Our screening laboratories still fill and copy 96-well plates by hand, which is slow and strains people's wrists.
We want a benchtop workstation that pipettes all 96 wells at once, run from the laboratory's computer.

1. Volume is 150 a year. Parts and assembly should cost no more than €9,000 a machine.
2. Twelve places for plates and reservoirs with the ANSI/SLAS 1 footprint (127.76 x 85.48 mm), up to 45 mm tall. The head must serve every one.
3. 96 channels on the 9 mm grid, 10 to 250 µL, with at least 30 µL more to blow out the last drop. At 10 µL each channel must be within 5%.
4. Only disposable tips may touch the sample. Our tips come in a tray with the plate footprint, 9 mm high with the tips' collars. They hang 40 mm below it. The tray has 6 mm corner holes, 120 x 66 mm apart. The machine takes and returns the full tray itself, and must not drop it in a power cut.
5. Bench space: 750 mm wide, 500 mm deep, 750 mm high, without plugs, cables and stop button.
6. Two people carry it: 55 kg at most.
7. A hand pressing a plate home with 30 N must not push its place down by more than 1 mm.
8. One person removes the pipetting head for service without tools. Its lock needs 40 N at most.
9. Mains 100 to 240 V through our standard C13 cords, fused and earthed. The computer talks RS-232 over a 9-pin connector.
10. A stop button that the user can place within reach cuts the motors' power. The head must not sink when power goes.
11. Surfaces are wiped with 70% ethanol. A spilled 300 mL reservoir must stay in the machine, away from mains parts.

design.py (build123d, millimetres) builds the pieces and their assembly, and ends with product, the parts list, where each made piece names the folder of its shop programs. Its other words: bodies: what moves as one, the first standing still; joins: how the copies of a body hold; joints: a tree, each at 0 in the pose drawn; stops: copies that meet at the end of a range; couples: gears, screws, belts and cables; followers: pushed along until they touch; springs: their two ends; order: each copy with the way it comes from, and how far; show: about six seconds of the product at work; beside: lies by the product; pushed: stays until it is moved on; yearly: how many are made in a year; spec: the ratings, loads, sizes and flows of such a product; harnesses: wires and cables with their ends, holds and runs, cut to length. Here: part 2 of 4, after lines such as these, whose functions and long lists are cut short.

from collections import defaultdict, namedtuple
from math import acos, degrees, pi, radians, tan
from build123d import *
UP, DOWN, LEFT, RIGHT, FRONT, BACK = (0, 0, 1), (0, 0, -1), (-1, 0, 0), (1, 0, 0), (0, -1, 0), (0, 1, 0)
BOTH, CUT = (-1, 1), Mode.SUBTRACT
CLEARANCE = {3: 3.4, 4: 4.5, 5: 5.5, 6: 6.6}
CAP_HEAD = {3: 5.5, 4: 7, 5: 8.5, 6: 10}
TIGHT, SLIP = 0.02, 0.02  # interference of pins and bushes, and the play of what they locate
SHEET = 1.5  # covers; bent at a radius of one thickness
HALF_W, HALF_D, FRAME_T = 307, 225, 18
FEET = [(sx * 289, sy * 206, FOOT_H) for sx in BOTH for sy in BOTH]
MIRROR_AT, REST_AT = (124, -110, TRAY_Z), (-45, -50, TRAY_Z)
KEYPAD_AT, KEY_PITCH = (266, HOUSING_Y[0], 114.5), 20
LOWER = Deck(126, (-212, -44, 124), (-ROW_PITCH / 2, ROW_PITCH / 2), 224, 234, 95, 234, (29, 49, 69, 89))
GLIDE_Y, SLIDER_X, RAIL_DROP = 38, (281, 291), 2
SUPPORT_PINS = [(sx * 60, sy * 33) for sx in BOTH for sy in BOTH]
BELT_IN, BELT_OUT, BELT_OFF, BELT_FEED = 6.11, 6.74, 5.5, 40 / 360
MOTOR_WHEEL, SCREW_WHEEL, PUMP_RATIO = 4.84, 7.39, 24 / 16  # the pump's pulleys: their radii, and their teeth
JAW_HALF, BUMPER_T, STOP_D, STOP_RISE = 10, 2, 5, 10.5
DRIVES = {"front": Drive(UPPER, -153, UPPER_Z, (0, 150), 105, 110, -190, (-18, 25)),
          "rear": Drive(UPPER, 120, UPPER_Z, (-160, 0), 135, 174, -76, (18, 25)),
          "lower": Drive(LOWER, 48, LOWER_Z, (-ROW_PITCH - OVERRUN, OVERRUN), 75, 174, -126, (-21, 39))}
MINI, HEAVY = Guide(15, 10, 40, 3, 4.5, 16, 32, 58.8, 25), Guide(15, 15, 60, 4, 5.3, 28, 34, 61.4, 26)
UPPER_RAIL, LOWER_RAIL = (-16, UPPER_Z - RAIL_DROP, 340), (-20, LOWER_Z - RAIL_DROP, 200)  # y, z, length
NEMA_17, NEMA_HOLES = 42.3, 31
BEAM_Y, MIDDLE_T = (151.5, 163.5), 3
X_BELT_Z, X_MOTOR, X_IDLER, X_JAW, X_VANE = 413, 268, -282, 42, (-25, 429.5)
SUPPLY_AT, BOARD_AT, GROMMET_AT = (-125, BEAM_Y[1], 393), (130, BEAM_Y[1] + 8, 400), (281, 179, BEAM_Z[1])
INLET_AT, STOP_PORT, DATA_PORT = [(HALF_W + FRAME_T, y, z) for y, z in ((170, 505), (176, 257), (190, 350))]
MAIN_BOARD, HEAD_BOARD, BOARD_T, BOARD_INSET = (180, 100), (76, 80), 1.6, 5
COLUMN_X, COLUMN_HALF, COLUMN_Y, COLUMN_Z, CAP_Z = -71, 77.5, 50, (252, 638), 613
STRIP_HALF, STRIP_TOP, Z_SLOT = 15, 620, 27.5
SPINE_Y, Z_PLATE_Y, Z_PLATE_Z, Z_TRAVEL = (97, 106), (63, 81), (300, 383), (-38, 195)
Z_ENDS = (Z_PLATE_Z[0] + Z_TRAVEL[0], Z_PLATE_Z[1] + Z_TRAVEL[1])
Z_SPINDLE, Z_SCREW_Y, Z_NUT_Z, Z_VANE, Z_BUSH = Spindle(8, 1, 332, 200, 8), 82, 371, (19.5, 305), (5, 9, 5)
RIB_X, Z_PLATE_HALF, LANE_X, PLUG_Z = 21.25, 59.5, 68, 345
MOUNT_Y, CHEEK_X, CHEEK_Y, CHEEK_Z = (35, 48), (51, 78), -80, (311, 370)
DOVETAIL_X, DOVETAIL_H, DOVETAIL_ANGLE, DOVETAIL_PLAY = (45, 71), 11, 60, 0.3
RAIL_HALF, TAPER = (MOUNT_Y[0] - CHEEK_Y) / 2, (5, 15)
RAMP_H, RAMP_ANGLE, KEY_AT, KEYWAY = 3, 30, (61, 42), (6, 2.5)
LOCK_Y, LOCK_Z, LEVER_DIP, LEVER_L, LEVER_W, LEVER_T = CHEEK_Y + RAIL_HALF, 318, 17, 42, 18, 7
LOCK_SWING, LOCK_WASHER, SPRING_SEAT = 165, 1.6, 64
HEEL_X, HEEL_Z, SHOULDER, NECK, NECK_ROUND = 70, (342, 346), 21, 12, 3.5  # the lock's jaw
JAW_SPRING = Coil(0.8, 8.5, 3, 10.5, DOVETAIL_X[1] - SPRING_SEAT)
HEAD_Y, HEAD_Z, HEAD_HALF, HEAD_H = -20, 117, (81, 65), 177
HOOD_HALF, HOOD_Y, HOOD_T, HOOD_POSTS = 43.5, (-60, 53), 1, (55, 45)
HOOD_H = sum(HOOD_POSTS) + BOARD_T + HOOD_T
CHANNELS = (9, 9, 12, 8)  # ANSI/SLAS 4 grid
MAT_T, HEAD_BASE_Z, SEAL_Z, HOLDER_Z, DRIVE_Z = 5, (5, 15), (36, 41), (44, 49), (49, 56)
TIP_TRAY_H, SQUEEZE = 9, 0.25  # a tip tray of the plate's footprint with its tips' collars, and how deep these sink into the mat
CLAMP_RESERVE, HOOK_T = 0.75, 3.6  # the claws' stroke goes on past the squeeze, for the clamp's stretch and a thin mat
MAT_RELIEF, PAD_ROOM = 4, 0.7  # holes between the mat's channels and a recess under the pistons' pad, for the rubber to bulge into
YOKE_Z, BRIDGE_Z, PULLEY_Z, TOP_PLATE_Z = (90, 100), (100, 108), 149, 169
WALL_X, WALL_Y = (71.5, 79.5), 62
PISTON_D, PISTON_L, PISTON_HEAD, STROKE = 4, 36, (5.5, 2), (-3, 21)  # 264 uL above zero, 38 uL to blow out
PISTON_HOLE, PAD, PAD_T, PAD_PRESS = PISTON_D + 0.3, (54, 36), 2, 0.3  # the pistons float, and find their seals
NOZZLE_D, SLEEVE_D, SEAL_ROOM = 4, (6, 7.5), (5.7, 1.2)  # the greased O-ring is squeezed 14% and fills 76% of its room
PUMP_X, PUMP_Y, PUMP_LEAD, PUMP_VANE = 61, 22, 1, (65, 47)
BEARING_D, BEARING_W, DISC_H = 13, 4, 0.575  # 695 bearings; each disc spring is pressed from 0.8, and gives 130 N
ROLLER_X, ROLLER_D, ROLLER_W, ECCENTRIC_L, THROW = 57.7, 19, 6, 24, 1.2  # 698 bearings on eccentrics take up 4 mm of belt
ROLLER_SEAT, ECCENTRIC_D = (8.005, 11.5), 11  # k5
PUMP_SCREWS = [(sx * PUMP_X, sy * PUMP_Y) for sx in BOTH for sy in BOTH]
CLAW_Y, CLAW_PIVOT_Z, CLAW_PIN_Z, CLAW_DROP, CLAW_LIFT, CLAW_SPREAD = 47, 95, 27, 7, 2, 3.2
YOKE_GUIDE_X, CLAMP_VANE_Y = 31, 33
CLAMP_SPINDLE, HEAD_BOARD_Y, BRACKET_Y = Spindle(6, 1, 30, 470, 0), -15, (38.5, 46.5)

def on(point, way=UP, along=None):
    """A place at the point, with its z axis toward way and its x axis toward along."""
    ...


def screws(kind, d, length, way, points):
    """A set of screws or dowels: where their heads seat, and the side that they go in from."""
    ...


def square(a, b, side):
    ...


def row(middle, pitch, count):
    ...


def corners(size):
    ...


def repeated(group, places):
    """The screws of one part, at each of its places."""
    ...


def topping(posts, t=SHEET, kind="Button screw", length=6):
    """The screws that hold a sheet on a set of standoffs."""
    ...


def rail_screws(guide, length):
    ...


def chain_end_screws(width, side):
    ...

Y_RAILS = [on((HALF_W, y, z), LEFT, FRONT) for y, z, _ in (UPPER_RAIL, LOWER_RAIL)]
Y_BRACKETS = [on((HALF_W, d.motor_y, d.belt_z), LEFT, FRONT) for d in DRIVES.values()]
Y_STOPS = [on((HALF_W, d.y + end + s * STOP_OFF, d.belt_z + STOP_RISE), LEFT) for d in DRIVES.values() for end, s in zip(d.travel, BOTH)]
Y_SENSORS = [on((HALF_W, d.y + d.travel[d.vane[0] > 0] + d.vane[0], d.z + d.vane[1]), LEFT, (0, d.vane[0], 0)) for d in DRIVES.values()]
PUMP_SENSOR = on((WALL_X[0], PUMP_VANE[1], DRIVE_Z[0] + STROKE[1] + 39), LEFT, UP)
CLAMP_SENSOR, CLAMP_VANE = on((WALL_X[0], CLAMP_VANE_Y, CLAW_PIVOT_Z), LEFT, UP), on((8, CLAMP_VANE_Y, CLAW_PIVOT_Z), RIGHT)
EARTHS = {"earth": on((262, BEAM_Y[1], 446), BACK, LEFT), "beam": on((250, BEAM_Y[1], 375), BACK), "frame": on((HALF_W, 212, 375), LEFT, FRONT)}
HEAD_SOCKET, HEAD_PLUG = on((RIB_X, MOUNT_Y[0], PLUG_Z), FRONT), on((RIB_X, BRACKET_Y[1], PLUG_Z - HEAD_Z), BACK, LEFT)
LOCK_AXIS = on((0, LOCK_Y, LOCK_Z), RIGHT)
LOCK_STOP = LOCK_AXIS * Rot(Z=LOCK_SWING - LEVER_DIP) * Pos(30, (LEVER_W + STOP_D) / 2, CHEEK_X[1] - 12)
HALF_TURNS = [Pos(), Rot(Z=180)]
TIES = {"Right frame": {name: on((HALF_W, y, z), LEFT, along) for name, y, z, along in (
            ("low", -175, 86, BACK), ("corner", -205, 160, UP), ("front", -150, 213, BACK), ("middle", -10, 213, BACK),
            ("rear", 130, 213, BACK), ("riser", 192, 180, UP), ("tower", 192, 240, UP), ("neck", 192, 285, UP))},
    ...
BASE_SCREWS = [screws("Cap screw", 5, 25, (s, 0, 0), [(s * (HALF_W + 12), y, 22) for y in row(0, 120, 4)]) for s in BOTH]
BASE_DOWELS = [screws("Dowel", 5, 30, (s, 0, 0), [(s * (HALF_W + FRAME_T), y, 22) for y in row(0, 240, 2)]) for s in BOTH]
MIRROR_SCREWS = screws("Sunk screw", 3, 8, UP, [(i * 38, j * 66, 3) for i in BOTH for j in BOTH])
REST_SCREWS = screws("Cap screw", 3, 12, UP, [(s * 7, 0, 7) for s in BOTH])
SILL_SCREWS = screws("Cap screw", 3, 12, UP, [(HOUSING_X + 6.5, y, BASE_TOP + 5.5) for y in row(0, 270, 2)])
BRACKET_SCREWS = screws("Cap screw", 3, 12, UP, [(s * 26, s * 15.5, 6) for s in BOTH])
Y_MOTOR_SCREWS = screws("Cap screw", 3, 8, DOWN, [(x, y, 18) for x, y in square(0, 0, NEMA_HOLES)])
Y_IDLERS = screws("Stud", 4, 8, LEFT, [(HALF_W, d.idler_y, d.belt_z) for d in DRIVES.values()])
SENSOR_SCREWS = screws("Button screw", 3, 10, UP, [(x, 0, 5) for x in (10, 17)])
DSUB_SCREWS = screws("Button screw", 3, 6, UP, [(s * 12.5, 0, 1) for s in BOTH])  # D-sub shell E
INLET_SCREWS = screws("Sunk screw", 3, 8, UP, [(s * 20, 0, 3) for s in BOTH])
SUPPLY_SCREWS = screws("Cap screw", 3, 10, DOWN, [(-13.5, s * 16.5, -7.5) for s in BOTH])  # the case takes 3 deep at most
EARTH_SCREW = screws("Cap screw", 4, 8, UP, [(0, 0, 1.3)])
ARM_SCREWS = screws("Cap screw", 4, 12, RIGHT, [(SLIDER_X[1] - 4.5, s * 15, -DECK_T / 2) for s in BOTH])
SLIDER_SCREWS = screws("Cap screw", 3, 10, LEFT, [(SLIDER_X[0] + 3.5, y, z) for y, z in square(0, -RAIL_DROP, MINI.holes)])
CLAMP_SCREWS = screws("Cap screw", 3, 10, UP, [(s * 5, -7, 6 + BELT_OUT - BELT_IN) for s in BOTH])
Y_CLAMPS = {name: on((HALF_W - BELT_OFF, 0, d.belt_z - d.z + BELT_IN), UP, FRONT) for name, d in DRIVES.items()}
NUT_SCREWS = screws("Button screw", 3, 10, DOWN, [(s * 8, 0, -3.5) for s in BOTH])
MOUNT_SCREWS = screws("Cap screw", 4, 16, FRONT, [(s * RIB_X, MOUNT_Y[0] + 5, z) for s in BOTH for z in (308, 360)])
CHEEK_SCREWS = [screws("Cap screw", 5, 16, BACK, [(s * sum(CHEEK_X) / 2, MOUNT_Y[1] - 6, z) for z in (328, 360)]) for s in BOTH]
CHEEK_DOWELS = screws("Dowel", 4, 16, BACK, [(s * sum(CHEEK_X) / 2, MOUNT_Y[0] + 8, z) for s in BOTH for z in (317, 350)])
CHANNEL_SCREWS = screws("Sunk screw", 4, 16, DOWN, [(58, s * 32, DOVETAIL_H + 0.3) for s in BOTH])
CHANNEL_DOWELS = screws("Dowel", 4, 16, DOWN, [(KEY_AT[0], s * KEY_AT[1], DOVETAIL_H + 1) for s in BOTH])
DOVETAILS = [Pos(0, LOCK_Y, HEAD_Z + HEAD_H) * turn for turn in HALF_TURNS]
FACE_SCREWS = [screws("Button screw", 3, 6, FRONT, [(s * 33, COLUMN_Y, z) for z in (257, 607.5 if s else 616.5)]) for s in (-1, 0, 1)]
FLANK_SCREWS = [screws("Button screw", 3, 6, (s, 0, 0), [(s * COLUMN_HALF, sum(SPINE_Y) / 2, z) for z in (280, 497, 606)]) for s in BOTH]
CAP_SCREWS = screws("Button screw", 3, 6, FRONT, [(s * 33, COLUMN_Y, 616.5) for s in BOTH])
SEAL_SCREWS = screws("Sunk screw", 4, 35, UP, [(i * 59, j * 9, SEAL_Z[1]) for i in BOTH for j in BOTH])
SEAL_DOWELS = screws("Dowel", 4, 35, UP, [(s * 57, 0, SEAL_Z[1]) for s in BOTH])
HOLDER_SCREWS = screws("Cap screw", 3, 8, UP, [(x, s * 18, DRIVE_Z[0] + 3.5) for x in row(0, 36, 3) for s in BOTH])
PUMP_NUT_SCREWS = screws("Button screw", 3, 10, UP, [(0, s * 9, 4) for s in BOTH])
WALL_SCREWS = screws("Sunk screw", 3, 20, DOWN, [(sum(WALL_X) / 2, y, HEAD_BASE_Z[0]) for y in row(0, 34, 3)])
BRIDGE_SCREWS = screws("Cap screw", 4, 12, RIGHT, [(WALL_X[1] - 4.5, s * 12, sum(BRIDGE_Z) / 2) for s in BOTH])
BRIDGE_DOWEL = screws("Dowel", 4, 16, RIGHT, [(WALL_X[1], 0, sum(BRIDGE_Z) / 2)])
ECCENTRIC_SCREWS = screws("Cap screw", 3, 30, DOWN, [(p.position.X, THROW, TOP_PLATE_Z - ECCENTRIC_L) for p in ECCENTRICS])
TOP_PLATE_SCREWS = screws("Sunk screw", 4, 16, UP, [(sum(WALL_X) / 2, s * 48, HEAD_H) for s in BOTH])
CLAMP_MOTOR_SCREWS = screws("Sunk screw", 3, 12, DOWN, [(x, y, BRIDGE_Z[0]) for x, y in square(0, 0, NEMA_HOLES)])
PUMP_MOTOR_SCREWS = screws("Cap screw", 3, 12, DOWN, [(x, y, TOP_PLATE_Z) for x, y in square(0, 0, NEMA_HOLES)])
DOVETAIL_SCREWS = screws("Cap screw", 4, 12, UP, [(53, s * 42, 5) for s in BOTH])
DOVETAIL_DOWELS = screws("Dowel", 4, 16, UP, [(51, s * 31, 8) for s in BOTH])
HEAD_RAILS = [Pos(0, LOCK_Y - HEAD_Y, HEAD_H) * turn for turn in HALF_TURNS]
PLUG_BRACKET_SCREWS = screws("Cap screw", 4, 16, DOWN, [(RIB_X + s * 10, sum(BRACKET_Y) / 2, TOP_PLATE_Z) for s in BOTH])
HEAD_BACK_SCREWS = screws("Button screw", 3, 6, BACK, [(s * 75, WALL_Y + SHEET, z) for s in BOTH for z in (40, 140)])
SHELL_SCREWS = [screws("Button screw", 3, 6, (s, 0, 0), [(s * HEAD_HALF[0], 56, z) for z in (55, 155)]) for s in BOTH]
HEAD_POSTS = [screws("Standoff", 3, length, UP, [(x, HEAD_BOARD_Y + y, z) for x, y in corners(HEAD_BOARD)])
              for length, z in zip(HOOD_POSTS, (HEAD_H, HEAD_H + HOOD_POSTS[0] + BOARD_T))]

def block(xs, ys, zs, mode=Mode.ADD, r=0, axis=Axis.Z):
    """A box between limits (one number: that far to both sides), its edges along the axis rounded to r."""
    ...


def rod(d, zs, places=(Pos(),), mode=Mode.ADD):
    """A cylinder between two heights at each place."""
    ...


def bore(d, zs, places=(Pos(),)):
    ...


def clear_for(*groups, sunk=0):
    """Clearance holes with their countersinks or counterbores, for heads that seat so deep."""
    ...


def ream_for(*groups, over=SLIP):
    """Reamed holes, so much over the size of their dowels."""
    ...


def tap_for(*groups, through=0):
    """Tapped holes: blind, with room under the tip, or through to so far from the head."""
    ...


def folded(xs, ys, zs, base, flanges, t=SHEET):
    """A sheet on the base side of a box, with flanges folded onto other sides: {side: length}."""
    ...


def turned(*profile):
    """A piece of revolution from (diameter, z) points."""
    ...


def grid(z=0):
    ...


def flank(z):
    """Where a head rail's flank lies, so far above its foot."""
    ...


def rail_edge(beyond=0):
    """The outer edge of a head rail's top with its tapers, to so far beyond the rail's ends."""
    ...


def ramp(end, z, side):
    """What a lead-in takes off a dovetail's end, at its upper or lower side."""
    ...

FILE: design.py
def column_cover(s):
    with BuildPart() as cover:
        folded((s * (STRIP_HALF + 0.3), s * COLUMN_HALF), (COLUMN_Y, SPINE_Y[1]), (COLUMN_Z[0], CAP_Z - 0.3), FRONT, {(s, 0, 0): 0})
        block(Z_SLOT, (COLUMN_Y, COLUMN_Y + SHEET), (Z_ENDS[0], CAP_Z), CUT)
        clear_for(FACE_SCREWS[1 + s], FLANK_SCREWS[s > 0])
    return cover.part


def make_left_column_cover():
    return column_cover(-1)


def make_right_column_cover():
    return column_cover(1)


def make_column_strip():
    with BuildPart() as strip:
        block(STRIP_HALF, (COLUMN_Y, COLUMN_Y + SHEET), (COLUMN_Z[0], STRIP_TOP))
        clear_for(FACE_SCREWS[1])
    return strip.part


def make_column_cap():
    with BuildPart() as cap:
        folded(COLUMN_HALF, (COLUMN_Y, SPINE_Y[1] + SHEET), (CAP_Z, COLUMN_Z[1]), UP, {LEFT: 0, RIGHT: 0, FRONT: 0, BACK: 0})
        block(STRIP_HALF + 0.3, (COLUMN_Y, COLUMN_Y + SHEET), (CAP_Z, STRIP_TOP + 0.3), CUT)
        clear_for(CAP_SCREWS)
    return cap.part


def make_mount_plate():
    with BuildPart() as plate:
        with BuildSketch(Plane.XZ.offset(-MOUNT_Y[1])) as outline:
            x, low, top = CHEEK_X[1], HEAD_Z + HEAD_H + 2, CHEEK_Z[1]
            Polygon((-x, low), (x, low), (x, 310), (107, 310), (107, 353), (88, 353), (88, top), (-x, top), align=None)
            fillet(outline.vertices().filter_by(lambda v: v.X > 0), 3.5)
            with Locations((87, 340)):
                RectangleRounded(12, 22, 3.5, mode=CUT)  # window in the wing for an accessory
        extrude(amount=MOUNT_Y[1] - MOUNT_Y[0])
        block((RIB_X - 9.85, RIB_X + 9.85), MOUNT_Y, (PLUG_Z - 5.75, PLUG_Z + 5.75), CUT, 3.5, Axis.Y)
        tap_for(repeated(DSUB_SCREWS, [HEAD_SOCKET]))
        clear_for(MOUNT_SCREWS, *CHEEK_SCREWS, sunk=6)
        ream_for(CHEEK_DOWELS, over=-TIGHT)
    return plate.part


def cheek(s):
    with BuildPart() as piece:
        block([s * x for x in CHEEK_X], (CHEEK_Y, MOUNT_Y[0]), CHEEK_Z)
        fillet(piece.edges().filter_by(Axis.X).group_by(Axis.Z)[-1].sort_by(Axis.Y)[0], 55)
        tap_for(CHEEK_SCREWS[s > 0], repeated(CHANNEL_SCREWS, DOVETAILS))
        ream_for(CHEEK_DOWELS)
        ream_for(repeated(CHANNEL_DOWELS, DOVETAILS), over=-TIGHT)
    return piece.part


def make_left_cheek():
    return cheek(-1)


def make_right_cheek():
    with BuildPart() as piece:
        add(cheek(1))
        block((HEEL_X, CHEEK_X[1]), [LOCK_Y + s * (SHOULDER + 0.2) for s in BOTH], (0, HEEL_Z[1] + 0.3), CUT, 7, Axis.X)  # for the jaw
        bore(JAW_SPRING.outer + 0.5, (SPRING_SEAT, HEEL_X), [LOCK_AXIS])
        bore(6, CHEEK_X, [LOCK_AXIS])  # M6
        bore(STOP_D - TIGHT, (0, 12), [LOCK_STOP])
    return piece.part


def channel(mouth, play):
    with BuildPart() as piece:
        block(CHEEK_X, RAIL_HALF, (1, CHEEK_Z[0] - HEAD_Z - HEAD_H))
        with BuildSketch(Plane.XZ):
            Polygon((0, 0), (flank(0) + play, 0), (flank(DOVETAIL_H) + play, DOVETAIL_H), (0, DOVETAIL_H), align=None)
        extrude(amount=RAIL_HALF, both=True, mode=CUT)
        add(ramp(mouth, 1, -1), mode=CUT)
        clear_for(CHANNEL_SCREWS, sunk=0.3)
        ream_for(CHANNEL_DOWELS)
    return piece.part


def make_channel():  # the locked head seats on this flank, and on both channels' roofs
    return channel(1, 0)


def make_lock_channel():
    with BuildPart() as piece:
        add(channel(-1, DOVETAIL_PLAY))
        block((61.5, 2 * CHEEK_X[1]), NECK + NECK_ROUND + 0.2, (0, 2 * DOVETAIL_H), CUT, NECK_ROUND)  # for the jaw
    return piece.part


def make_lock_jaw():  # rocks on its heel; the screw wedges its toe under the rail with 500 N
    foot = HEAD_Z + HEAD_H
    with BuildPart() as jaw:
        with BuildSketch(Plane.YZ.offset(flank(2))) as outline:
            half = [(NECK, foot + 1), (NECK, CHEEK_Z[0]), (SHOULDER, CHEEK_Z[0]), (SHOULDER, HEEL_Z[1])]
            Polygon(*half, *[(-y, z) for y, z in half[::-1]], align=None)
            fillet(outline.vertices().filter_by(lambda v: (abs(v.X), v.Y) == half[1]), NECK_ROUND)
            fillet(outline.vertices().group_by(Axis.Y)[-1], 7)
        extrude(amount=CHEEK_X[1] - flank(2))
        with BuildSketch(Plane.XZ):
            Polygon((0, foot), (flank(0), foot), (DOVETAIL_X[1], foot + DOVETAIL_H), (DOVETAIL_X[1], HEEL_Z[0]), (0, HEEL_Z[0]), align=None)
        extrude(amount=SHOULDER, both=True, mode=CUT)
        block(HEEL_X, SHOULDER, HEEL_Z, CUT)
        bore(CLEARANCE[6], CHEEK_X, [on((0, 0, LOCK_Z), RIGHT)])
    return jaw.part


def make_jaw_spring():  # opens the jaw
    return make_ring(JAW_SPRING.outer - 2 * JAW_SPRING.wire, JAW_SPRING.outer, JAW_SPRING.fitted_length)


def make_lock_lever():  # set on the lock screw's head once that is tight
    with BuildPart() as lever:
        with BuildSketch():
            SlotCenterPoint((LEVER_L / 2, 0), (0, 0), LEVER_W)
        extrude(amount=LEVER_T)
        bore(CAP_HEAD[6] + SLIP, (0, LEVER_T))
        bore(4, (0, LEVER_W), [on((0, 0, LEVER_T / 2), LEFT)])
    return lever.part


# Head
def make_sealing_mat():  # 20 Shore A: the clamp's spring, about 1400 N/mm under 96 collars
    with BuildPart() as mat:
        block(56, 38, (0, MAT_T), r=3)
        bore(NOZZLE_D - 0.4, (0, MAT_T), grid())
        bore(MAT_RELIEF, (0, MAT_T), [(x, y) for x in row(0, CHANNELS[0], CHANNELS[2] - 1) for y in row(0, CHANNELS[1], CHANNELS[3] - 1)])
    return mat.part


def make_head_base():
    with BuildPart() as plate:
        block(WALL_X[1], 41, HEAD_BASE_Z)
        bore(SLEEVE_D[0], HEAD_BASE_Z, grid())
        bore(5.1, HEAD_BASE_Z, [(s * 64, 0) for s in BOTH])  # take the tip tray's centring cones
        bore(6.5, (0, HEAD_BASE_Z[0] + 5), SUPPORT_PINS)  # take the points of the support's pins
        bore(BEARING_D + SLIP, (HEAD_BASE_Z[1] - BEARING_W - 2 * DISC_H, HEAD_BASE_Z[1]), PUMP_SCREWS)
        bore(7, (HEAD_BASE_Z[1] - BEARING_W - 2, HEAD_BASE_Z[1]), PUMP_SCREWS)
        tap_for(SEAL_SCREWS, through=SEAL_Z[1])
        ream_for(SEAL_DOWELS, over=-TIGHT)
        clear_for(repeated(WALL_SCREWS, HALF_TURNS))
    return plate.part


def make_sleeve():
    with BuildPart() as sleeve:
        seat = SLEEVE_D[0] - 0.04  # room for retaining compound
        add(turned((NOZZLE_D - 0.6, 0.8), (NOZZLE_D, 1.3), (NOZZLE_D, MAT_T), (seat - 0.6, MAT_T), (seat, MAT_T + 0.5), (seat, HEAD_BASE_Z[1]),
                   (SLEEVE_D[1], HEAD_BASE_Z[1]), (SLEEVE_D[1], SEAL_Z[0])))
        add(turned((1.5, 0), (1.5, MAT_T + 2), (PISTON_HOLE, MAT_T + 2.5), (PISTON_HOLE, SEAL_Z[0])), mode=CUT)
        bore(SEAL_ROOM[0], (SEAL_Z[0] - SEAL_ROOM[1], SEAL_Z[0]))
    return sleeve.part


def make_piston():
    return turned((PISTON_D - 0.6, -PISTON_L), (PISTON_D, 0.8 - PISTON_L), (PISTON_D, 0), (PISTON_HEAD[0], 0), PISTON_HEAD)


def make_spacer():  # carries a screw of the seal plate
    return make_ring(CLEARANCE[4], SLEEVE_D[1], SEAL_Z[0] - HEAD_BASE_Z[1])


def make_seal_plate():  # holds the seals down
    with BuildPart() as plate:
        block(70, 39, SEAL_Z, r=3)
        bore(PISTON_HOLE, SEAL_Z, grid())
        bore(BEARING_D + 0.5, SEAL_Z, PUMP_SCREWS)
        clear_for(SEAL_SCREWS)
        ream_for(SEAL_DOWELS)
    return plate.part


def make_piston_holder():
    with BuildPart() as plate:
        block(68, 39, HOLDER_Z, r=3)
        block(*PAD, (HOLDER_Z[1] - PAD_ROOM, HOLDER_Z[1]), CUT, 3.2)
        rod(6, HOLDER_Z, [(p.position.X, p.position.Y) for p in HOLDER_SCREWS.places])
        bore(PISTON_HOLE, HOLDER_Z, grid())
        bore(PISTON_HEAD[0] + 0.3, (HOLDER_Z[1] - PISTON_HEAD[1] + PAD_PRESS, HOLDER_Z[1]), grid())
        bore(10.2, HOLDER_Z, PUMP_SCREWS)
        tap_for(HOLDER_SCREWS, through=9)
    return plate.part


def make_piston_pad():  # 30 Shore A: holds each piston's head on its seat with 10 N
    with BuildPart() as pad:
        block(PAD[0] - 0.3, PAD[1] - 0.3, (0, PAD_T), r=3)
        bore(6.4, (0, PAD_T), [(p.position.X, p.position.Y) for p in HOLDER_SCREWS.places])
    return pad.part


def make_drive_plate():
    with BuildPart() as plate:
        block(69, (-39, PUMP_VANE[1] + 4), DRIVE_Z, r=3)
        block(58, (39, WALL_Y), DRIVE_Z, CUT, 7)
        block(*PAD, (DRIVE_Z[0], DRIVE_Z[0] + PAD_T), CUT, 3.2)
        rod(6, (-3.5, 0), HOLDER_SCREWS.places)
        bore(10.2, DRIVE_Z, PUMP_SCREWS)
        bore(3 - TIGHT, DRIVE_Z, [PUMP_VANE])
        clear_for(HOLDER_SCREWS, sunk=3.5)
        tap_for(repeated(PUMP_NUT_SCREWS, [Pos(x, y, DRIVE_Z[1]) for x, y in PUMP_SCREWS]), through=11)
    return plate.part


def make_side_wall():
    with BuildPart() as wall:
        block(WALL_X, WALL_Y, (HEAD_BASE_Z[1], TOP_PLATE_Z))
        with BuildSketch(Plane.YZ.offset(WALL_X[0])):
            for s in BOTH:  # these slots swing the claws in as they rise, and then lead them straight up
                for y, z in ((CLAW_Y + CLAW_SPREAD, CLAW_PIN_Z - CLAW_DROP + 0.25), (CLAW_Y, CLAW_PIN_Z + 1)):
                    SlotArc(Edge.make_line((s * CLAW_Y, CLAW_PIN_Z - CLAW_LIFT), (s * y, z)), 4.4)
        extrude(amount=WALL_X[1] - WALL_X[0], mode=CUT)
        bore(6, WALL_X, [on((0, s * CLAW_Y, CLAW_PIVOT_Z), RIGHT) for s in BOTH])  # for the ram and the anvil that press the claws' pivots in
        bore(5, (0, WALL_X[1]), [CLAMP_VANE])  # and the yoke's vane
        clear_for(BRIDGE_SCREWS, sunk=4.5)
        ream_for(BRIDGE_DOWEL, over=-TIGHT)
        tap_for(WALL_SCREWS, TOP_PLATE_SCREWS, repeated(HEAD_BACK_SCREWS, HALF_TURNS))
        tap_for(repeated(SENSOR_SCREWS, [PUMP_SENSOR, CLAMP_SENSOR]), *[repeated(group, HALF_TURNS) for group in SHELL_SCREWS], through=13)
    return wall.part


def make_bridge():
    with BuildPart() as bridge:
        block(WALL_X[0], 20.5, BRIDGE_Z)
        bore(22.2, BRIDGE_Z)
        bore(14, BRIDGE_Z, [(i * PUMP_X, j * (PUMP_Y + 3)) for i in BOTH for j in BOTH])  # clear of the pump's screws
        bore(6 - TIGHT, BRIDGE_Z, [(s * YOKE_GUIDE_X, 0) for s in BOTH])
        clear_for(CLAMP_MOTOR_SCREWS)
        tap_for(repeated(BRIDGE_SCREWS, HALF_TURNS))
        ream_for(repeated(BRIDGE_DOWEL, HALF_TURNS))
    return bridge.part


def make_yoke():
    with BuildPart() as yoke:
        with BuildSketch(Plane.XY.offset(YOKE_Z[0])) as cross:
            Rectangle(40, 2 * CLAW_Y + 12)
            Rectangle(2 * YOKE_GUIDE_X + 16, 20)
            with Locations((0, CLAW_Y + 6), (0, -CLAW_Y - 6)):
                Rectangle(24.2, 30, mode=CUT)
            fillet(cross.vertices().filter_by(lambda v: abs(v.Y) < CLAW_Y), 4.5)
        extrude(amount=YOKE_Z[1] - YOKE_Z[0])
        bore(10.4, YOKE_Z)
        bore(10 - TIGHT, YOKE_Z, [(s * YOKE_GUIDE_X, 0) for s in BOTH])
        bore(4 - TIGHT, (-20, 20), [on((0, s * CLAW_Y, CLAW_PIVOT_Z), RIGHT) for s in BOTH])
        bore(3 - TIGHT, (0, 12), [CLAMP_VANE])
        tap_for(repeated(NUT_SCREWS, [Pos(Z=YOKE_Z[0])]), through=14)
    return yoke.part


def make_claw():
    lip = SQUEEZE + CLAMP_RESERVE - TIP_TRAY_H
    hook, ear = (lip - HOOK_T, lip), (CLAW_PIN_Z - 7, CLAW_PIN_Z + 7)
    with BuildPart() as claw:
        with BuildSketch(Plane.XZ) as outline:
            half = [(53, hook[0]), (53, ear[0]), (WALL_X[0] - 0.5, ear[0]), (WALL_X[0] - 0.5, ear[1]), (12, 46), (12, CLAW_PIVOT_Z + 4.5)]
            Polygon(*half, *[(-x, z) for x, z in half[::-1]], align=None)
            fillet(outline.vertices().filter_by(lambda v: (abs(v.X), v.Y) in (half[1], half[4])), 7)
        extrude(amount=4, both=True)
        block(53, (-7.5, -4), hook)
        bore(4.05, (-12, 12), [on((0, 0, CLAW_PIVOT_Z), RIGHT)])
        bore(4 - TIGHT, (59, WALL_X[0]), [on((0, 0, CLAW_PIN_Z), way) for way in (LEFT, RIGHT)])
    return claw.part


def make_top_plate():
    with BuildPart() as plate:
        block(*HEAD_HALF, (HEAD_H - 2, HEAD_H), r=2 * SHEET)
        block(WALL_X[1], WALL_Y, (TOP_PLATE_Z, HEAD_H))
        bore(22.2, (TOP_PLATE_Z, HEAD_H))
        block((-36, -2), (28, 44), (TOP_PLATE_Z, HEAD_H), CUT, 7)  # way for the wires
        bore(BEARING_D - TIGHT / 2, (TOP_PLATE_Z, TOP_PLATE_Z + BEARING_W), PUMP_SCREWS)
        bore(10, (TOP_PLATE_Z, TOP_PLATE_Z + BEARING_W + 1), PUMP_SCREWS)
        clear_for(repeated(TOP_PLATE_SCREWS, HALF_TURNS))
        clear_for(PUMP_MOTOR_SCREWS, PLUG_BRACKET_SCREWS)
        tap_for(repeated(DOVETAIL_SCREWS, HEAD_RAILS), HEAD_POSTS[0], through=13)
        tap_for(ECCENTRIC_SCREWS, through=32)
        ream_for(repeated(DOVETAIL_DOWELS, HEAD_RAILS), over=-TIGHT)
    return plate.part


def head_rail(nose):
    with BuildPart() as rail:
        with BuildSketch(Plane.XY.offset(DOVETAIL_H)):
            Polygon((0, -RAIL_HALF - 15), *rail_edge(15), (0, RAIL_HALF + 15), align=None)
        extrude(amount=-DOVETAIL_H, taper=90 - DOVETAIL_ANGLE)
        with BuildSketch():
            Polygon((DOVETAIL_X[0], -RAIL_HALF), *[(x - 0.5, y) for x, y in rail_edge()], (DOVETAIL_X[0], RAIL_HALF), align=None)
        extrude(amount=DOVETAIL_H, mode=Mode.INTERSECT)
        add(ramp(nose, DOVETAIL_H, 1), mode=CUT)
        clear_for(DOVETAIL_SCREWS, sunk=6)
        ream_for(DOVETAIL_DOWELS)
    return rail.part


def make_head_rail():
    return head_rail(-1)


def make_keyed_rail():
    with BuildPart() as rail:
        add(head_rail(1))
        block([KEY_AT[0] + s * KEYWAY[0] / 2 for s in BOTH], (-KEY_AT[1] - 4, 2 * RAIL_HALF), (DOVETAIL_H - KEYWAY[1], DOVETAIL_H), CUT, 2.5)
    return rail.part


def make_eccentric():
    with BuildPart() as post:
        add(turned((7.4, 0), (ROLLER_SEAT[0], 0.5), ROLLER_SEAT, (ECCENTRIC_D, ROLLER_SEAT[1]), (ECCENTRIC_D, ECCENTRIC_L)))
        bore(CLEARANCE[3], (0, ECCENTRIC_L), [(THROW, 0)])
    return post.part


def make_plug_bracket():
    with BuildPart() as bracket:
        z = PLUG_Z - HEAD_Z
        block((RIB_X - 18, RIB_X + 18), BRACKET_Y, (HEAD_H, z + 11))
        block((RIB_X - 9.75, RIB_X + 9.75), BRACKET_Y, (z - 5.75, z + 5.75), CUT, 3.5, Axis.Y)
        tap_for(repeated(DSUB_SCREWS, [HEAD_PLUG]), through=9)
        tap_for(PLUG_BRACKET_SCREWS)
    return bracket.part


def make_head_back():
    with BuildPart() as back:
        block(WALL_X[1] - 1, (WALL_Y, WALL_Y + SHEET), (0, HEAD_H - 2.2))
        clear_for(HEAD_BACK_SCREWS)
    return back.part


def make_head_shell():
    with BuildPart() as shell:
        folded(*HEAD_HALF, (0, HEAD_H - 2.3), FRONT, {LEFT: 0, RIGHT: 0})
        clear_for(*SHELL_SCREWS)
    return shell.part


def make_hood():
    with BuildPart() as hood:
        folded(HOOD_HALF, HOOD_Y, (HEAD_H + 0.2, HEAD_H + HOOD_H), FRONT, {UP: 0, LEFT: 100, RIGHT: 100}, HOOD_T)  # depth of the sides
        bore(4.2, (-HOOD_T, 0), [on((x, HOOD_Y[0], z), FRONT) for x in row(0, 6, 9) for z in row(HEAD_H + 55.5, 6, 12)])
        clear_for(topping(HEAD_POSTS[1], HOOD_T))
    return hood.part


def board(size):
    with BuildPart() as laminate:
        block(size[0] / 2, size[1] / 2, (0, BOARD_T))
        bore(3.2, (0, BOARD_T), corners(size))
    return laminate.part


def make_main_board():
    return board(MAIN_BOARD)


def make_head_board():
    return board(HEAD_BOARD)


# Bought parts
def make_screw(kind, d, length):
    head = {"Cap screw": [(d, 0), (CAP_HEAD[d], 0), (CAP_HEAD[d], d)],
            "Button screw": [(d, 0), (1.9 * d, 0), (1.9 * d, 0.55 * d)],
            "Sunk screw": [(d, -0.62 * d), (2.24 * d, 0)],
            "Set screw": [(d, 0)]}[kind]
    with BuildPart() as screw:
        add(turned((d, -length), *head))
        if kind == "Button screw":
            fillet(screw.edges().sort_by(Axis.Z)[-1], 0.5 * d)
        with BuildSketch(Plane.XY.offset(head[-1][1])):
            RegularPolygon({"Cap screw": 0.4, "Set screw": 0.25}.get(kind, 0.33) * d, 6, major_radius=False)
        extrude(amount=-0.4 * d, mode=CUT)
    return screw.part


def make_lock_nut():
    with BuildPart() as nut:
        with BuildSketch():
            RegularPolygon(2.75, 6, major_radius=False)
        extrude(amount=2.4)
        add(turned((5.2, 2.4), (4.4, 4)))
        bore(3, (0, 4))
    return nut.part


def make_dowel(d, length):
    return turned((0.8 * d, 0), (d, 0.1 * d), (d, length - 0.1 * d), (0.8 * d, length))


def make_ring(inside, outside, length):
    with BuildPart() as ring:
        rod(outside, (0, length))
        bore(inside, (0, length))
    return ring.part


def make_standoff(length):
    with BuildPart() as standoff:
        with BuildSketch():
            RegularPolygon(2.75, 6, major_radius=False)
        extrude(amount=length)
        rod(3, (-6, 0))
        bore(3, (length - 6, length))
    return standoff.part


def make_rail(guide, length):
    with BuildPart() as rail:
        block(length / 2, guide.width / 2, (0, guide.height))
        for s in BOTH:
            block(length / 2, (s * (guide.width / 2 - 1.2), s * guide.width), (guide.height - 4.5, guide.height - 2), CUT)
        clear_for(rail_screws(guide, length), sunk=guide.sink)
    return rail.part


def make_rail_block(guide):
    with BuildPart() as carriage:
        block(guide.block_l / 2, guide.block_w / 2 - 0.5, (4, guide.top - 0.6))
        block(guide.block_l / 2 - 8, guide.block_w / 2, (4, guide.top))
        block(guide.block_l, guide.width / 2 - 1.15, (0, guide.height), CUT)
        for zs in ((0, guide.height - 4.45), (guide.height - 2.05, guide.height + 0.15)):
            block(guide.block_l, guide.width / 2 + 0.15, zs, CUT)
        bore(guide.screw, (guide.top - guide.screw - 1, guide.top), square(0, 0, guide.holes))
    return carriage.part


def make_motor(length, shaft):
    with BuildPart() as motor:
        block(NEMA_17 / 2, NEMA_17 / 2, (-length, 0))
        chamfer(motor.edges().filter_by(Axis.Z), 4.5)
        rod(22, (0, 2))
        bore(shaft + 0.1, (-30, 2))
        bore(3, (-4.5, 0), square(0, 0, NEMA_HOLES))
    return motor.part


def make_motor_shaft(length):
    with BuildPart() as shaft:
        rod(5, (-29.9, length))
        block((2, 3), 3, (5, length), CUT)
    return shaft.part


def make_disc_spring():
    with BuildPart() as spring:
        with BuildSketch(Plane.XZ):
            Polygon((6.25, 0), (6.25, 0.35), (3.1, DISC_H), (3.1, DISC_H - 0.35), align=None)
        revolve(axis=Axis.Z)
    return spring.part


def make_grommet():
    with BuildPart() as grommet:
        add(turned((25, -SHEET - 2), (25, -SHEET), (20, -SHEET), (20, 0), (25, 0), (25, 2)))
        bore(15, (-SHEET - 2, 2))
    return grommet.part


def make_clinch_nut():
    with BuildPart() as nut:
        add(turned((4.2, -0.9), (4.2, 0), (6.3, 0), (6.3, 1.5)))
        bore(3, (-0.9, 1.5))
    return nut.part


def make_jack_post():
    with BuildPart() as post:
        with BuildSketch():
            RegularPolygon(2.4, 6, major_radius=False)
        extrude(amount=4.8)
        rod(3, (-6, 0))
        bore(2.85, (0.8, 4.8))  # 4-40 UNC
    return post.part


def make_spindle(spindle):
    end, d = spindle.length - spindle.journal, Z_BUSH[0]
    journal = [(d, end), (d, spindle.length - 0.5), (d - 1, spindle.length)] if spindle.journal else []
    return turned((spindle.d, -29.9), (spindle.d, end - 0.8), (spindle.d - 1.6, end), *journal)


def make_spindle_nut(spindle):
    with BuildPart() as nut:
        add(turned((10.2, -5), (10.2, -3.5), (22, -3.5), (22, 0), (10.2, 0), (10.2, 10)))
        bore(spindle.d + 0.1, (-5, 10))
        clear_for(NUT_SCREWS)
    return nut.part


def make_pulley(shaft, r, face=7):
    rim = round(2 * r + 4)
    with BuildPart() as pulley:
        add(turned((rim, 0), (rim, 8), (2 * r, 8), (2 * r, 8 + face), (rim, 8 + face), (rim, 9 + face)))
        bore(shaft, (0, 9 + face))
        bore(3, (0, rim), [on((0, 0, 3.5), RIGHT)])
    return pulley.part


def make_idler():
    with BuildPart() as idler:
        add(turned((7, 0.05), (7, 1), (16, 1), (16, 2), (2 * BELT_IN, 2), (2 * BELT_IN, 9), (16, 9), (16, 9.9)))
        bore(5.05, (0, 10))
    return idler.part


def make_shoulder_screw():
    with BuildPart() as screw:
        add(turned((4, -8), (4, 0), (5, 0), (5, 10), (9, 10), (9, 14)))
        with BuildSketch(Plane.XY.offset(14)):
            RegularPolygon(1.25, 6, major_radius=False)
        extrude(amount=-2, mode=CUT)
    return screw.part


def make_belt(*wheels):
    """Anticlockwise round wheels (centre, radius); one that runs on the belt's back has a negative radius."""
    with BuildPart() as belt:
        with BuildSketch():
            for t, mode in ((BELT_OUT - BELT_IN, Mode.ADD), (0, CUT)):
                with BuildLine():
                    runs = []
                    for (a, ra), (b, rb) in zip(wheels, wheels[1:] + wheels[:1]):
                        span = Vector(b) - Vector(a)
                        out = span.normalized().rotate(Axis.Z, -degrees(acos((ra - rb) / span.length)))
                        runs.append(Line(out * (ra + t) + a, out * (rb + t) + b))
                    for run, following in zip(runs, runs[1:] + runs[:1]):
                        TangentArc(run @ 1, following @ 0, tangent=run % 1)
                make_face(mode=mode)
        extrude(amount=3, both=True)
    return belt.part


def make_axis_belt(centres):
    return make_belt(((0, 0), BELT_IN), ((centres, 0), BELT_IN))


def make_pump_belt():
    roller = (ROLLER_X, 0), BELT_IN - BELT_OUT - ROLLER_D / 2
    return make_belt(((0, 0), MOTOR_WHEEL), ((PUMP_X, -PUMP_Y), SCREW_WHEEL), roller, ((PUMP_X, PUMP_Y), SCREW_WHEEL))


def make_belt_clamp():
    with BuildPart() as clamp:
        block(JAW_HALF, (-10, 3.5), (-4, 0))
        block(JAW_HALF, (-10, -3.5), (0, BELT_OUT - BELT_IN))  # the screws clamp on this step
        tap_for(CLAMP_SCREWS, through=12)
    return clamp.part


def make_pump_screw():
    with BuildPart() as screw:
        low, high, journal = HEAD_BASE_Z[1], TOP_PLATE_Z, 4.97
        add(turned((journal, low - BEARING_W), (journal, low), (6, low), (6, high), (journal, high), (journal, high + BEARING_W)))
        block(3, (2.5, 3), (PULLEY_Z, PULLEY_Z + 16), CUT)
    return screw.part


def make_pump_nut():
    with BuildPart() as nut:
        block(5.5, 13, (0, 4), r=4)
        rod(10, (-12, 0))
        bore(6.05, (-12, 4))
        clear_for(PUMP_NUT_SCREWS)
    return nut.part


def make_sensor():
    with BuildPart() as fork:
        block((-3, 6), 6.5, (0, 12))
        block((6, 21), 6.5, (0, 5))
        block(3, 2.5, (0, 12), CUT)
        clear_for(SENSOR_SCREWS)
    return fork.part


def make_chain(radius, runs, width, lug):
    """Bent about the origin; the fixed run with its lug lies below, the moving run above."""
    with BuildPart() as chain:
        for high, wide, mode in ((10, width + 5, Mode.ADD), (7, width, CUT)):
            with BuildSketch(Plane.XZ):
                Circle(radius + high / 2)
                Circle(radius - high / 2, mode=CUT)
                Rectangle(4 * radius, 4 * radius, align=(Align.MIN, Align.CENTER), mode=CUT)
                for s, run in zip(BOTH, runs):
                    with Locations((run / 2, s * radius)):
                        Rectangle(run, high)
            extrude(amount=wide / 2, both=True, mode=mode)
        for s, run in zip(BOTH, runs):
            for x in range(0, run - 15, 15):
                block((x, x + 8), width / 2, (s * radius - 5, s * radius + 5), CUT)
        block((runs[0], runs[0] + 11), (lug - 4, lug + 4), (-radius - 5, -radius - 3))
        bore(CLEARANCE[3], (-radius - 5, 0), [(runs[0] + 6, lug)])
    return chain.part


def make_chain_end(width, side):
    inside, outside = width / 2 + 2.6, width / 2 + 5
    with BuildPart() as bracket:
        block((-8, 6), (side * outside, -side * (inside + 1.5)), (-5, 7))
        block(8, inside, (-5, 5.1), CUT)
        block((6, 16), 2, (5.1, 7))  # the wires are tied to this tongue
        block((-8, 25), (side * inside, side * outside), (-17, -2))
        clear_for(chain_end_screws(width, side))
    return bracket.part


def make_tie_mount():
    with BuildPart() as mount:
        block(5, 5, (0, 1))
        block(2.5, 2.5, (1, 3.5))
        block(1.5, 2.5, (1, 2.5), CUT)
    return mount.part


def make_supply():
    with BuildPart() as supply:
        block((-64.5, 47.5), 48.5, (0, 30))
        block((47.5, 64.5), (-45.5, 22.5), (0, 17))
        bore(3, (0, 3), [(p.position.X, p.position.Y) for p in SUPPLY_SCREWS.places])
    return supply.part

def make_inlet():
    with BuildPart() as inlet:
        block(15.5, 25.75, (0, 3), r=2)
        block(25, 5, (0, 3), r=4)
        block(13.55, 23.55, (-24, 0), r=2.5)
        block(12.3, (-21.8, -5.2), (-13.5, 3), CUT)
        block(9.6, (7.5, 20.5), (-6, 3), CUT)
        for x in (-7, 0, 7):
            block((x - 0.4, x + 0.4), (-16, -11.2), (-32, -24))
        clear_for(INLET_SCREWS)
    return inlet.part


def make_rocker():
    with BuildPart() as rocker:
        with BuildSketch(Plane.XZ):
            Polygon((-8.2, -3), (8.2, -3), (8.8, 3.2), (0, 1.8), (-8.8, 3.2), align=None)
        extrude(amount=6.4, both=True)
    return rocker.part


def make_mains_plug():
    with BuildPart() as plug:
        block(12.2, 8.2, (-13.5, 34), r=3)
        rod(9, (34, 56))
        for k in range(5):
            rod(14 - k, (34 + 4.5 * k, 37 + 4.5 * k))
    return plug.part


def make_stop_socket():
    with BuildPart() as socket:
        add(turned((5, -FRAME_T - 1), (5, -12), (10, -12), (10, 0), (13, 0), (13, 3)))
        bore(8, (-4, 3))
    return socket.part


def make_stop_plug():
    return turned((8, -3.5), (8, 3), (10, 3), (10, 9), (12, 9), (12, 37), (8, 40))


def make_dsub(plug, hole=CLEARANCE[3]):
    with BuildPart() as dsub:
        block(15.4, 6.25, (0, 1), r=1)
        block(9.4, 5.3, (-6, 0), r=3.5)
        block(8.9 if plug else 8.15, 4.6 if plug else 3.9, (1, 7), r=2.5)
        if plug:
            block(8.2, 3.95, (1, 7), CUT, 2.5)
        else:
            chamfer(dsub.edges().group_by(Axis.Z)[-1], 0.8)
        bore(hole, (-1, 0), DSUB_SCREWS.places)
    return dsub.part


def make_keypad():
    with BuildPart() as pad:
        block(10, 21, (0, 0.9), r=3)
        block(2, 7, (-6, 0))
        for y in row(0, KEY_PITCH, 2):
            block(6.6, (y - 6.6, y + 6.6), (0.2, 1), CUT, 2.1)
        bore(3, (0.2, 1), [(-4, 0), (4, 0)])
    return pad.part


def make_key():
    with BuildPart() as key:
        block(6.4, 6.4, (0.5, 1.4), r=2)
        with BuildSketch(Plane.XY.offset(1.4)):
            with Locations((0, -1)):
                RegularPolygon(5, 3, rotation=90)
                RegularPolygon(3.6, 3, rotation=90, mode=CUT)
        extrude(amount=0.2)
    return key.part


def make_stop_base():
    with BuildPart() as base:
        block(20, 50, (0, 14), r=4)
        block(5, (-50, -48), (2, 10), CUT)
        rod(11, (0, 12), [on((0, 50, 7), BACK)])  # cable gland
    return base.part


def make_stop_lid():
    with BuildPart() as lid:
        block(20, 50, (14, 27), r=4)
        chamfer(lid.edges().group_by(Axis.Z)[-1], 1.5)
        bore(31, (26, 27))
        rod(22, (26, 32))
        bore(16.2, (20, 32))
    return lid.part


def make_stop_button():
    return turned((16, 25), (16, 37), (23, 37), (30, 47), (28, 49), (16, 50.5))


# Assembly: each copy is placed where it is fitted
PLACES, BODIES, JOINS, ORDER, HOLDS = defaultdict(list), defaultdict(list), [], [], {}
DECK_AT = {name: Pos(0, d.y, d.z) for name, d in DRIVES.items()}
COLUMN, HEAD, KEYPAD, STOP_BOX = Pos(COLUMN_X, 0, 0), Pos(COLUMN_X, HEAD_Y, HEAD_Z), on(KEYPAD_AT, FRONT), Pos(344, -237, 0) * Rot(Z=-17)
INLET, SUPPLY, LOCK = on(INLET_AT, RIGHT), on(SUPPLY_AT, BACK), COLUMN * LOCK_AXIS * Pos(Z=CHEEK_X[1] + LOCK_WASHER)
LEVER = LOCK * Pos(Z=0.2) * Rot(Z=-LEVER_DIP)
MOTORS = {**{name: at * Pos(Z=22) * Rot(X=180) * Rot(Z=turn) for name, at, turn in zip(DRIVES, Y_BRACKETS, (-90, 0, 0))},
          "x": on((X_MOTOR, BEAM_Y[0] + 4, X_BELT_Z), FRONT), "z": COLUMN * on((0, Z_SCREW_Y, Z_ENDS[1] + 10), DOWN, FRONT),
          "clamp": HEAD * on((0, 0, BRIDGE_Z[1]), DOWN), "pump": HEAD * on((0, 0, HEAD_H), DOWN)}
SHAFTS = {name: at * Rot(Z=25) for name, at in MOTORS.items()}


def new(name, places, body="frame", join=None):
    """Copies of a piece, and their names. join: the copy that they are joined to, and how."""
    places = places if isinstance(places, list) else [places]
    names = [f"{name}-{len(PLACES[name]) + k + 1}" for k in range(len(places))]
    PLACES[name] += places
    BODIES[body] += names
    JOINS.extend([n, *join] for n in names if join)
    return names


def put(names, way, travel=40):
    ORDER.append({"put": names, "in_place": way} if isinstance(way, str) else {"put": names, "from": way, "travel": travel})
    return names


def fit(name, places, way, travel=40, body="frame", join=None):
    return put(new(name, places, body, join), way, travel)


def point(place, *p):
    return tuple((place * Pos(*p)).position)


def way_of(place, way=UP):
    return tuple(round(c, 6) for c in (place * Pos(way)).position - place.position)


def screw_in(*groups, at=Pos(), body="frame"):
    """Screws of the drives and on all that moves go in with medium threadlocker."""
    for g in groups:
        fit(f"{g.kind} M{g.d}x{g.length}", [at * p for p in g.places], way_of(at * g.places[0]), 8 if g.kind == "Standoff" else g.length + 8, body)


def press_in(group, holder, at=Pos(), body="frame"):
    places = [at * p * Pos(Z=-group.length) for p in group.places]
    fit(f"Dowel {group.d}x{group.length}", places, way_of(places[0]), group.length + 6, body, (holder, "press"))


def bond(group):
    """Serrated washers under these screws bite through a cover's coat, and earth it."""
    fit("Bonding washer", group.places, way_of(group.places[0]), 5)
    screw_in(group._replace(places=[p * Pos(Z=0.4) for p in group.places]))


def fit_earth(name):
    fit("Lock washer", EARTHS[name], way_of(EARTHS[name]), 10)
    screw_in(EARTH_SCREW, at=EARTHS[name])


def as_group(name, start, way, travel, *last):
    """The steps since start are done aside, and the whole is then fitted. last: the moves that end its way in, from its place outward."""
    ORDER[start:] = [{"group": name, "steps": ORDER[start:]}, {"put": ["@" + name], "path": [*last, tuple(Vector(way) * travel)]}]


def fit_rail(name, guide, length, at, blocks, body="frame"):
    """blocks: {body: place along the rail}; they are slid off the screws that they cover."""
    carriages, holes = [new(name + " block", at * Pos(X=x), rider)[0] for rider, x in blocks.items()], rail_screws(guide, length)
    put(new(name, at, body) + carriages, way_of(at))
    for covered in (False, True):
        places = [p for p in holes.places if covered == any(abs(p.position.X - x) < 36 for x in blocks.values())]
        screw_in(holes._replace(places=places), at=at, body=body)
    ORDER[-1]["aside"] = {copy: tuple(Vector(way_of(at, LEFT if x > 0 else RIGHT)) * 75) for copy, x in zip(carriages, blocks.values())}


def fit_motor(name, body="frame", piece="Motor"):
    put(new(piece, MOTORS[name], body) + new(piece + " shaft", SHAFTS[name], name + " motor"), way_of(MOTORS[name], DOWN), 30)


def fit_pulley(name, at, way, body, flat=2):
    pulley = fit(name, at, way, 30, body)
    screw_in(screws("Set screw", 3, 5, RIGHT, [(flat + 5, 0, 3.5)]), at=at, body=body)
    return pulley[0]


def fit_idler(name, at):
    idler = fit("Idler", at, way_of(at), 15, name + " idler")
    fit("Shoulder screw", at, way_of(at), 22)
    return idler[0]


def fit_bumpers(clamp, jaw, body):
    for s in BOTH:
        at = clamp * on((s * JAW_HALF, 0, BELT_OUT - BELT_IN + 3), (-s, 0, 0))
        fit("Bumper", at, way_of(at, DOWN), 5, body, (jaw, "glue"))


def fit_sensor(at, body="frame"):
    fit("Home sensor", at, way_of(at), 10, body)
    screw_in(SENSOR_SCREWS, at=at, body=body)


def fit_with_ties(name, at, way, body="frame"):
    plate = fit(name, at, way, body=body)[0]
    mounts = [at * place for place in TIES[name].values()]
    for key, copy, place in zip(TIES[name], fit("Tie mount", mounts, way_of(mounts[0]), 5, body, (plate, "glue")), mounts):
        HOLDS[key] = {"tie": copy, "at": point(place, 0, 0, 6.5), "along": way_of(place, RIGHT)}


def fit_chain_end(axis, place, width, side, body):
    bracket = fit(axis.upper() + " chain end", place, way_of(place, (0, -side, 0)), body=body)[0]
    screw_in(chain_end_screws(width, side), at=place, body=body)
    HOLDS[axis + " moving"] = {"tie": bracket, "at": point(place, 12, 0, 2), "along": way_of(place, LEFT)}


def build_frame():
    fit("Base", Pos(), UP)
    for foot, at in zip(fit("Foot", [on(p, DOWN) for p in FEET], DOWN), FEET):
        fit("Foot pad", Pos(*at[:2], 2), DOWN, join=(foot, "glue"))
    for name, at, group in (("Mirror plate", Pos(MIRROR_AT), MIRROR_SCREWS), ("Deck rest", Pos(REST_AT), REST_SCREWS), ("Sill", Pos(), SILL_SCREWS)):
        fit(name, at, UP)
        screw_in(group, at=at)
    start = len(ORDER)
    fit_with_ties("Right frame", Pos(), RIGHT)
    fit("Dowel 5x20", [p * Pos(Z=-8) for p in Y_STOPS], LEFT, join=("Right frame-1", "press"))
    for name, rail, at, decks in zip(("Upper", "Lower"), (UPPER_RAIL, LOWER_RAIL), Y_RAILS, (("front", "rear"), ("lower",))):
        fit_rail(name + " rail", MINI, rail[2], at, {d + " deck": rail[0] - DRIVES[d].y for d in decks})
    for name, bracket, idler, sensor in zip(DRIVES, Y_BRACKETS, Y_IDLERS.places, Y_SENSORS):
        build_deck_drive(name, bracket, idler, sensor)
    fit("Stop socket", on(STOP_PORT, RIGHT), RIGHT)
    fit("Socket", on(DATA_PORT, RIGHT), RIGHT)
    fit("Jack post", repeated(DSUB_SCREWS, [on(DATA_PORT, RIGHT)]).places, RIGHT, 10)
    fit_earth("frame")
    as_group("drive side", start, RIGHT, 130)
    press_in(BASE_DOWELS[1], "Right frame-1")
    screw_in(BASE_SCREWS[1])


def build_deck_drive(name, bracket, idler, sensor):
    drive, at, body = DRIVES[name], DECK_AT[name], name + " deck"
    fit_sensor(sensor)
    start = len(ORDER)
    fit_motor(name)
    fit_pulley("Pulley", SHAFTS[name] * Pos(Z=5), RIGHT, name + " motor")
    fit("Motor bracket", bracket, RIGHT)
    screw_in(Y_MOTOR_SCREWS, at=bracket)
    fit("Short deck belt" if name == "rear" else "Deck belt", bracket * Pos(Z=BELT_OFF), "threaded")  # over the pulley's free end
    as_group(name + " drive", start, LEFT, 60)
    screw_in(BRACKET_SCREWS, at=bracket)
    fit_idler(name, idler)
    start = len(ORDER)
    slider = fit(name.title() + " slider", at, LEFT, body=body)[0]
    fit("Dowel 3x22", at * on((SLIDER_X[0], *drive.vane), RIGHT), RIGHT, body=body, join=(slider, "press"))
    fit_bumpers(at * Y_CLAMPS[name], slider, body)
    fit("Lower arm" if drive.deck is LOWER else "Upper arm", at, LEFT, body=body)
    screw_in(ARM_SCREWS, at=at, body=body)
    fit("Belt clamp", at * Y_CLAMPS[name], DOWN, 10, body)
    screw_in(CLAMP_SCREWS, at=at * Y_CLAMPS[name], body=body)
    as_group(name + " carrier", start, LEFT, 60)
    screw_in(SLIDER_SCREWS, at=at, body=body)
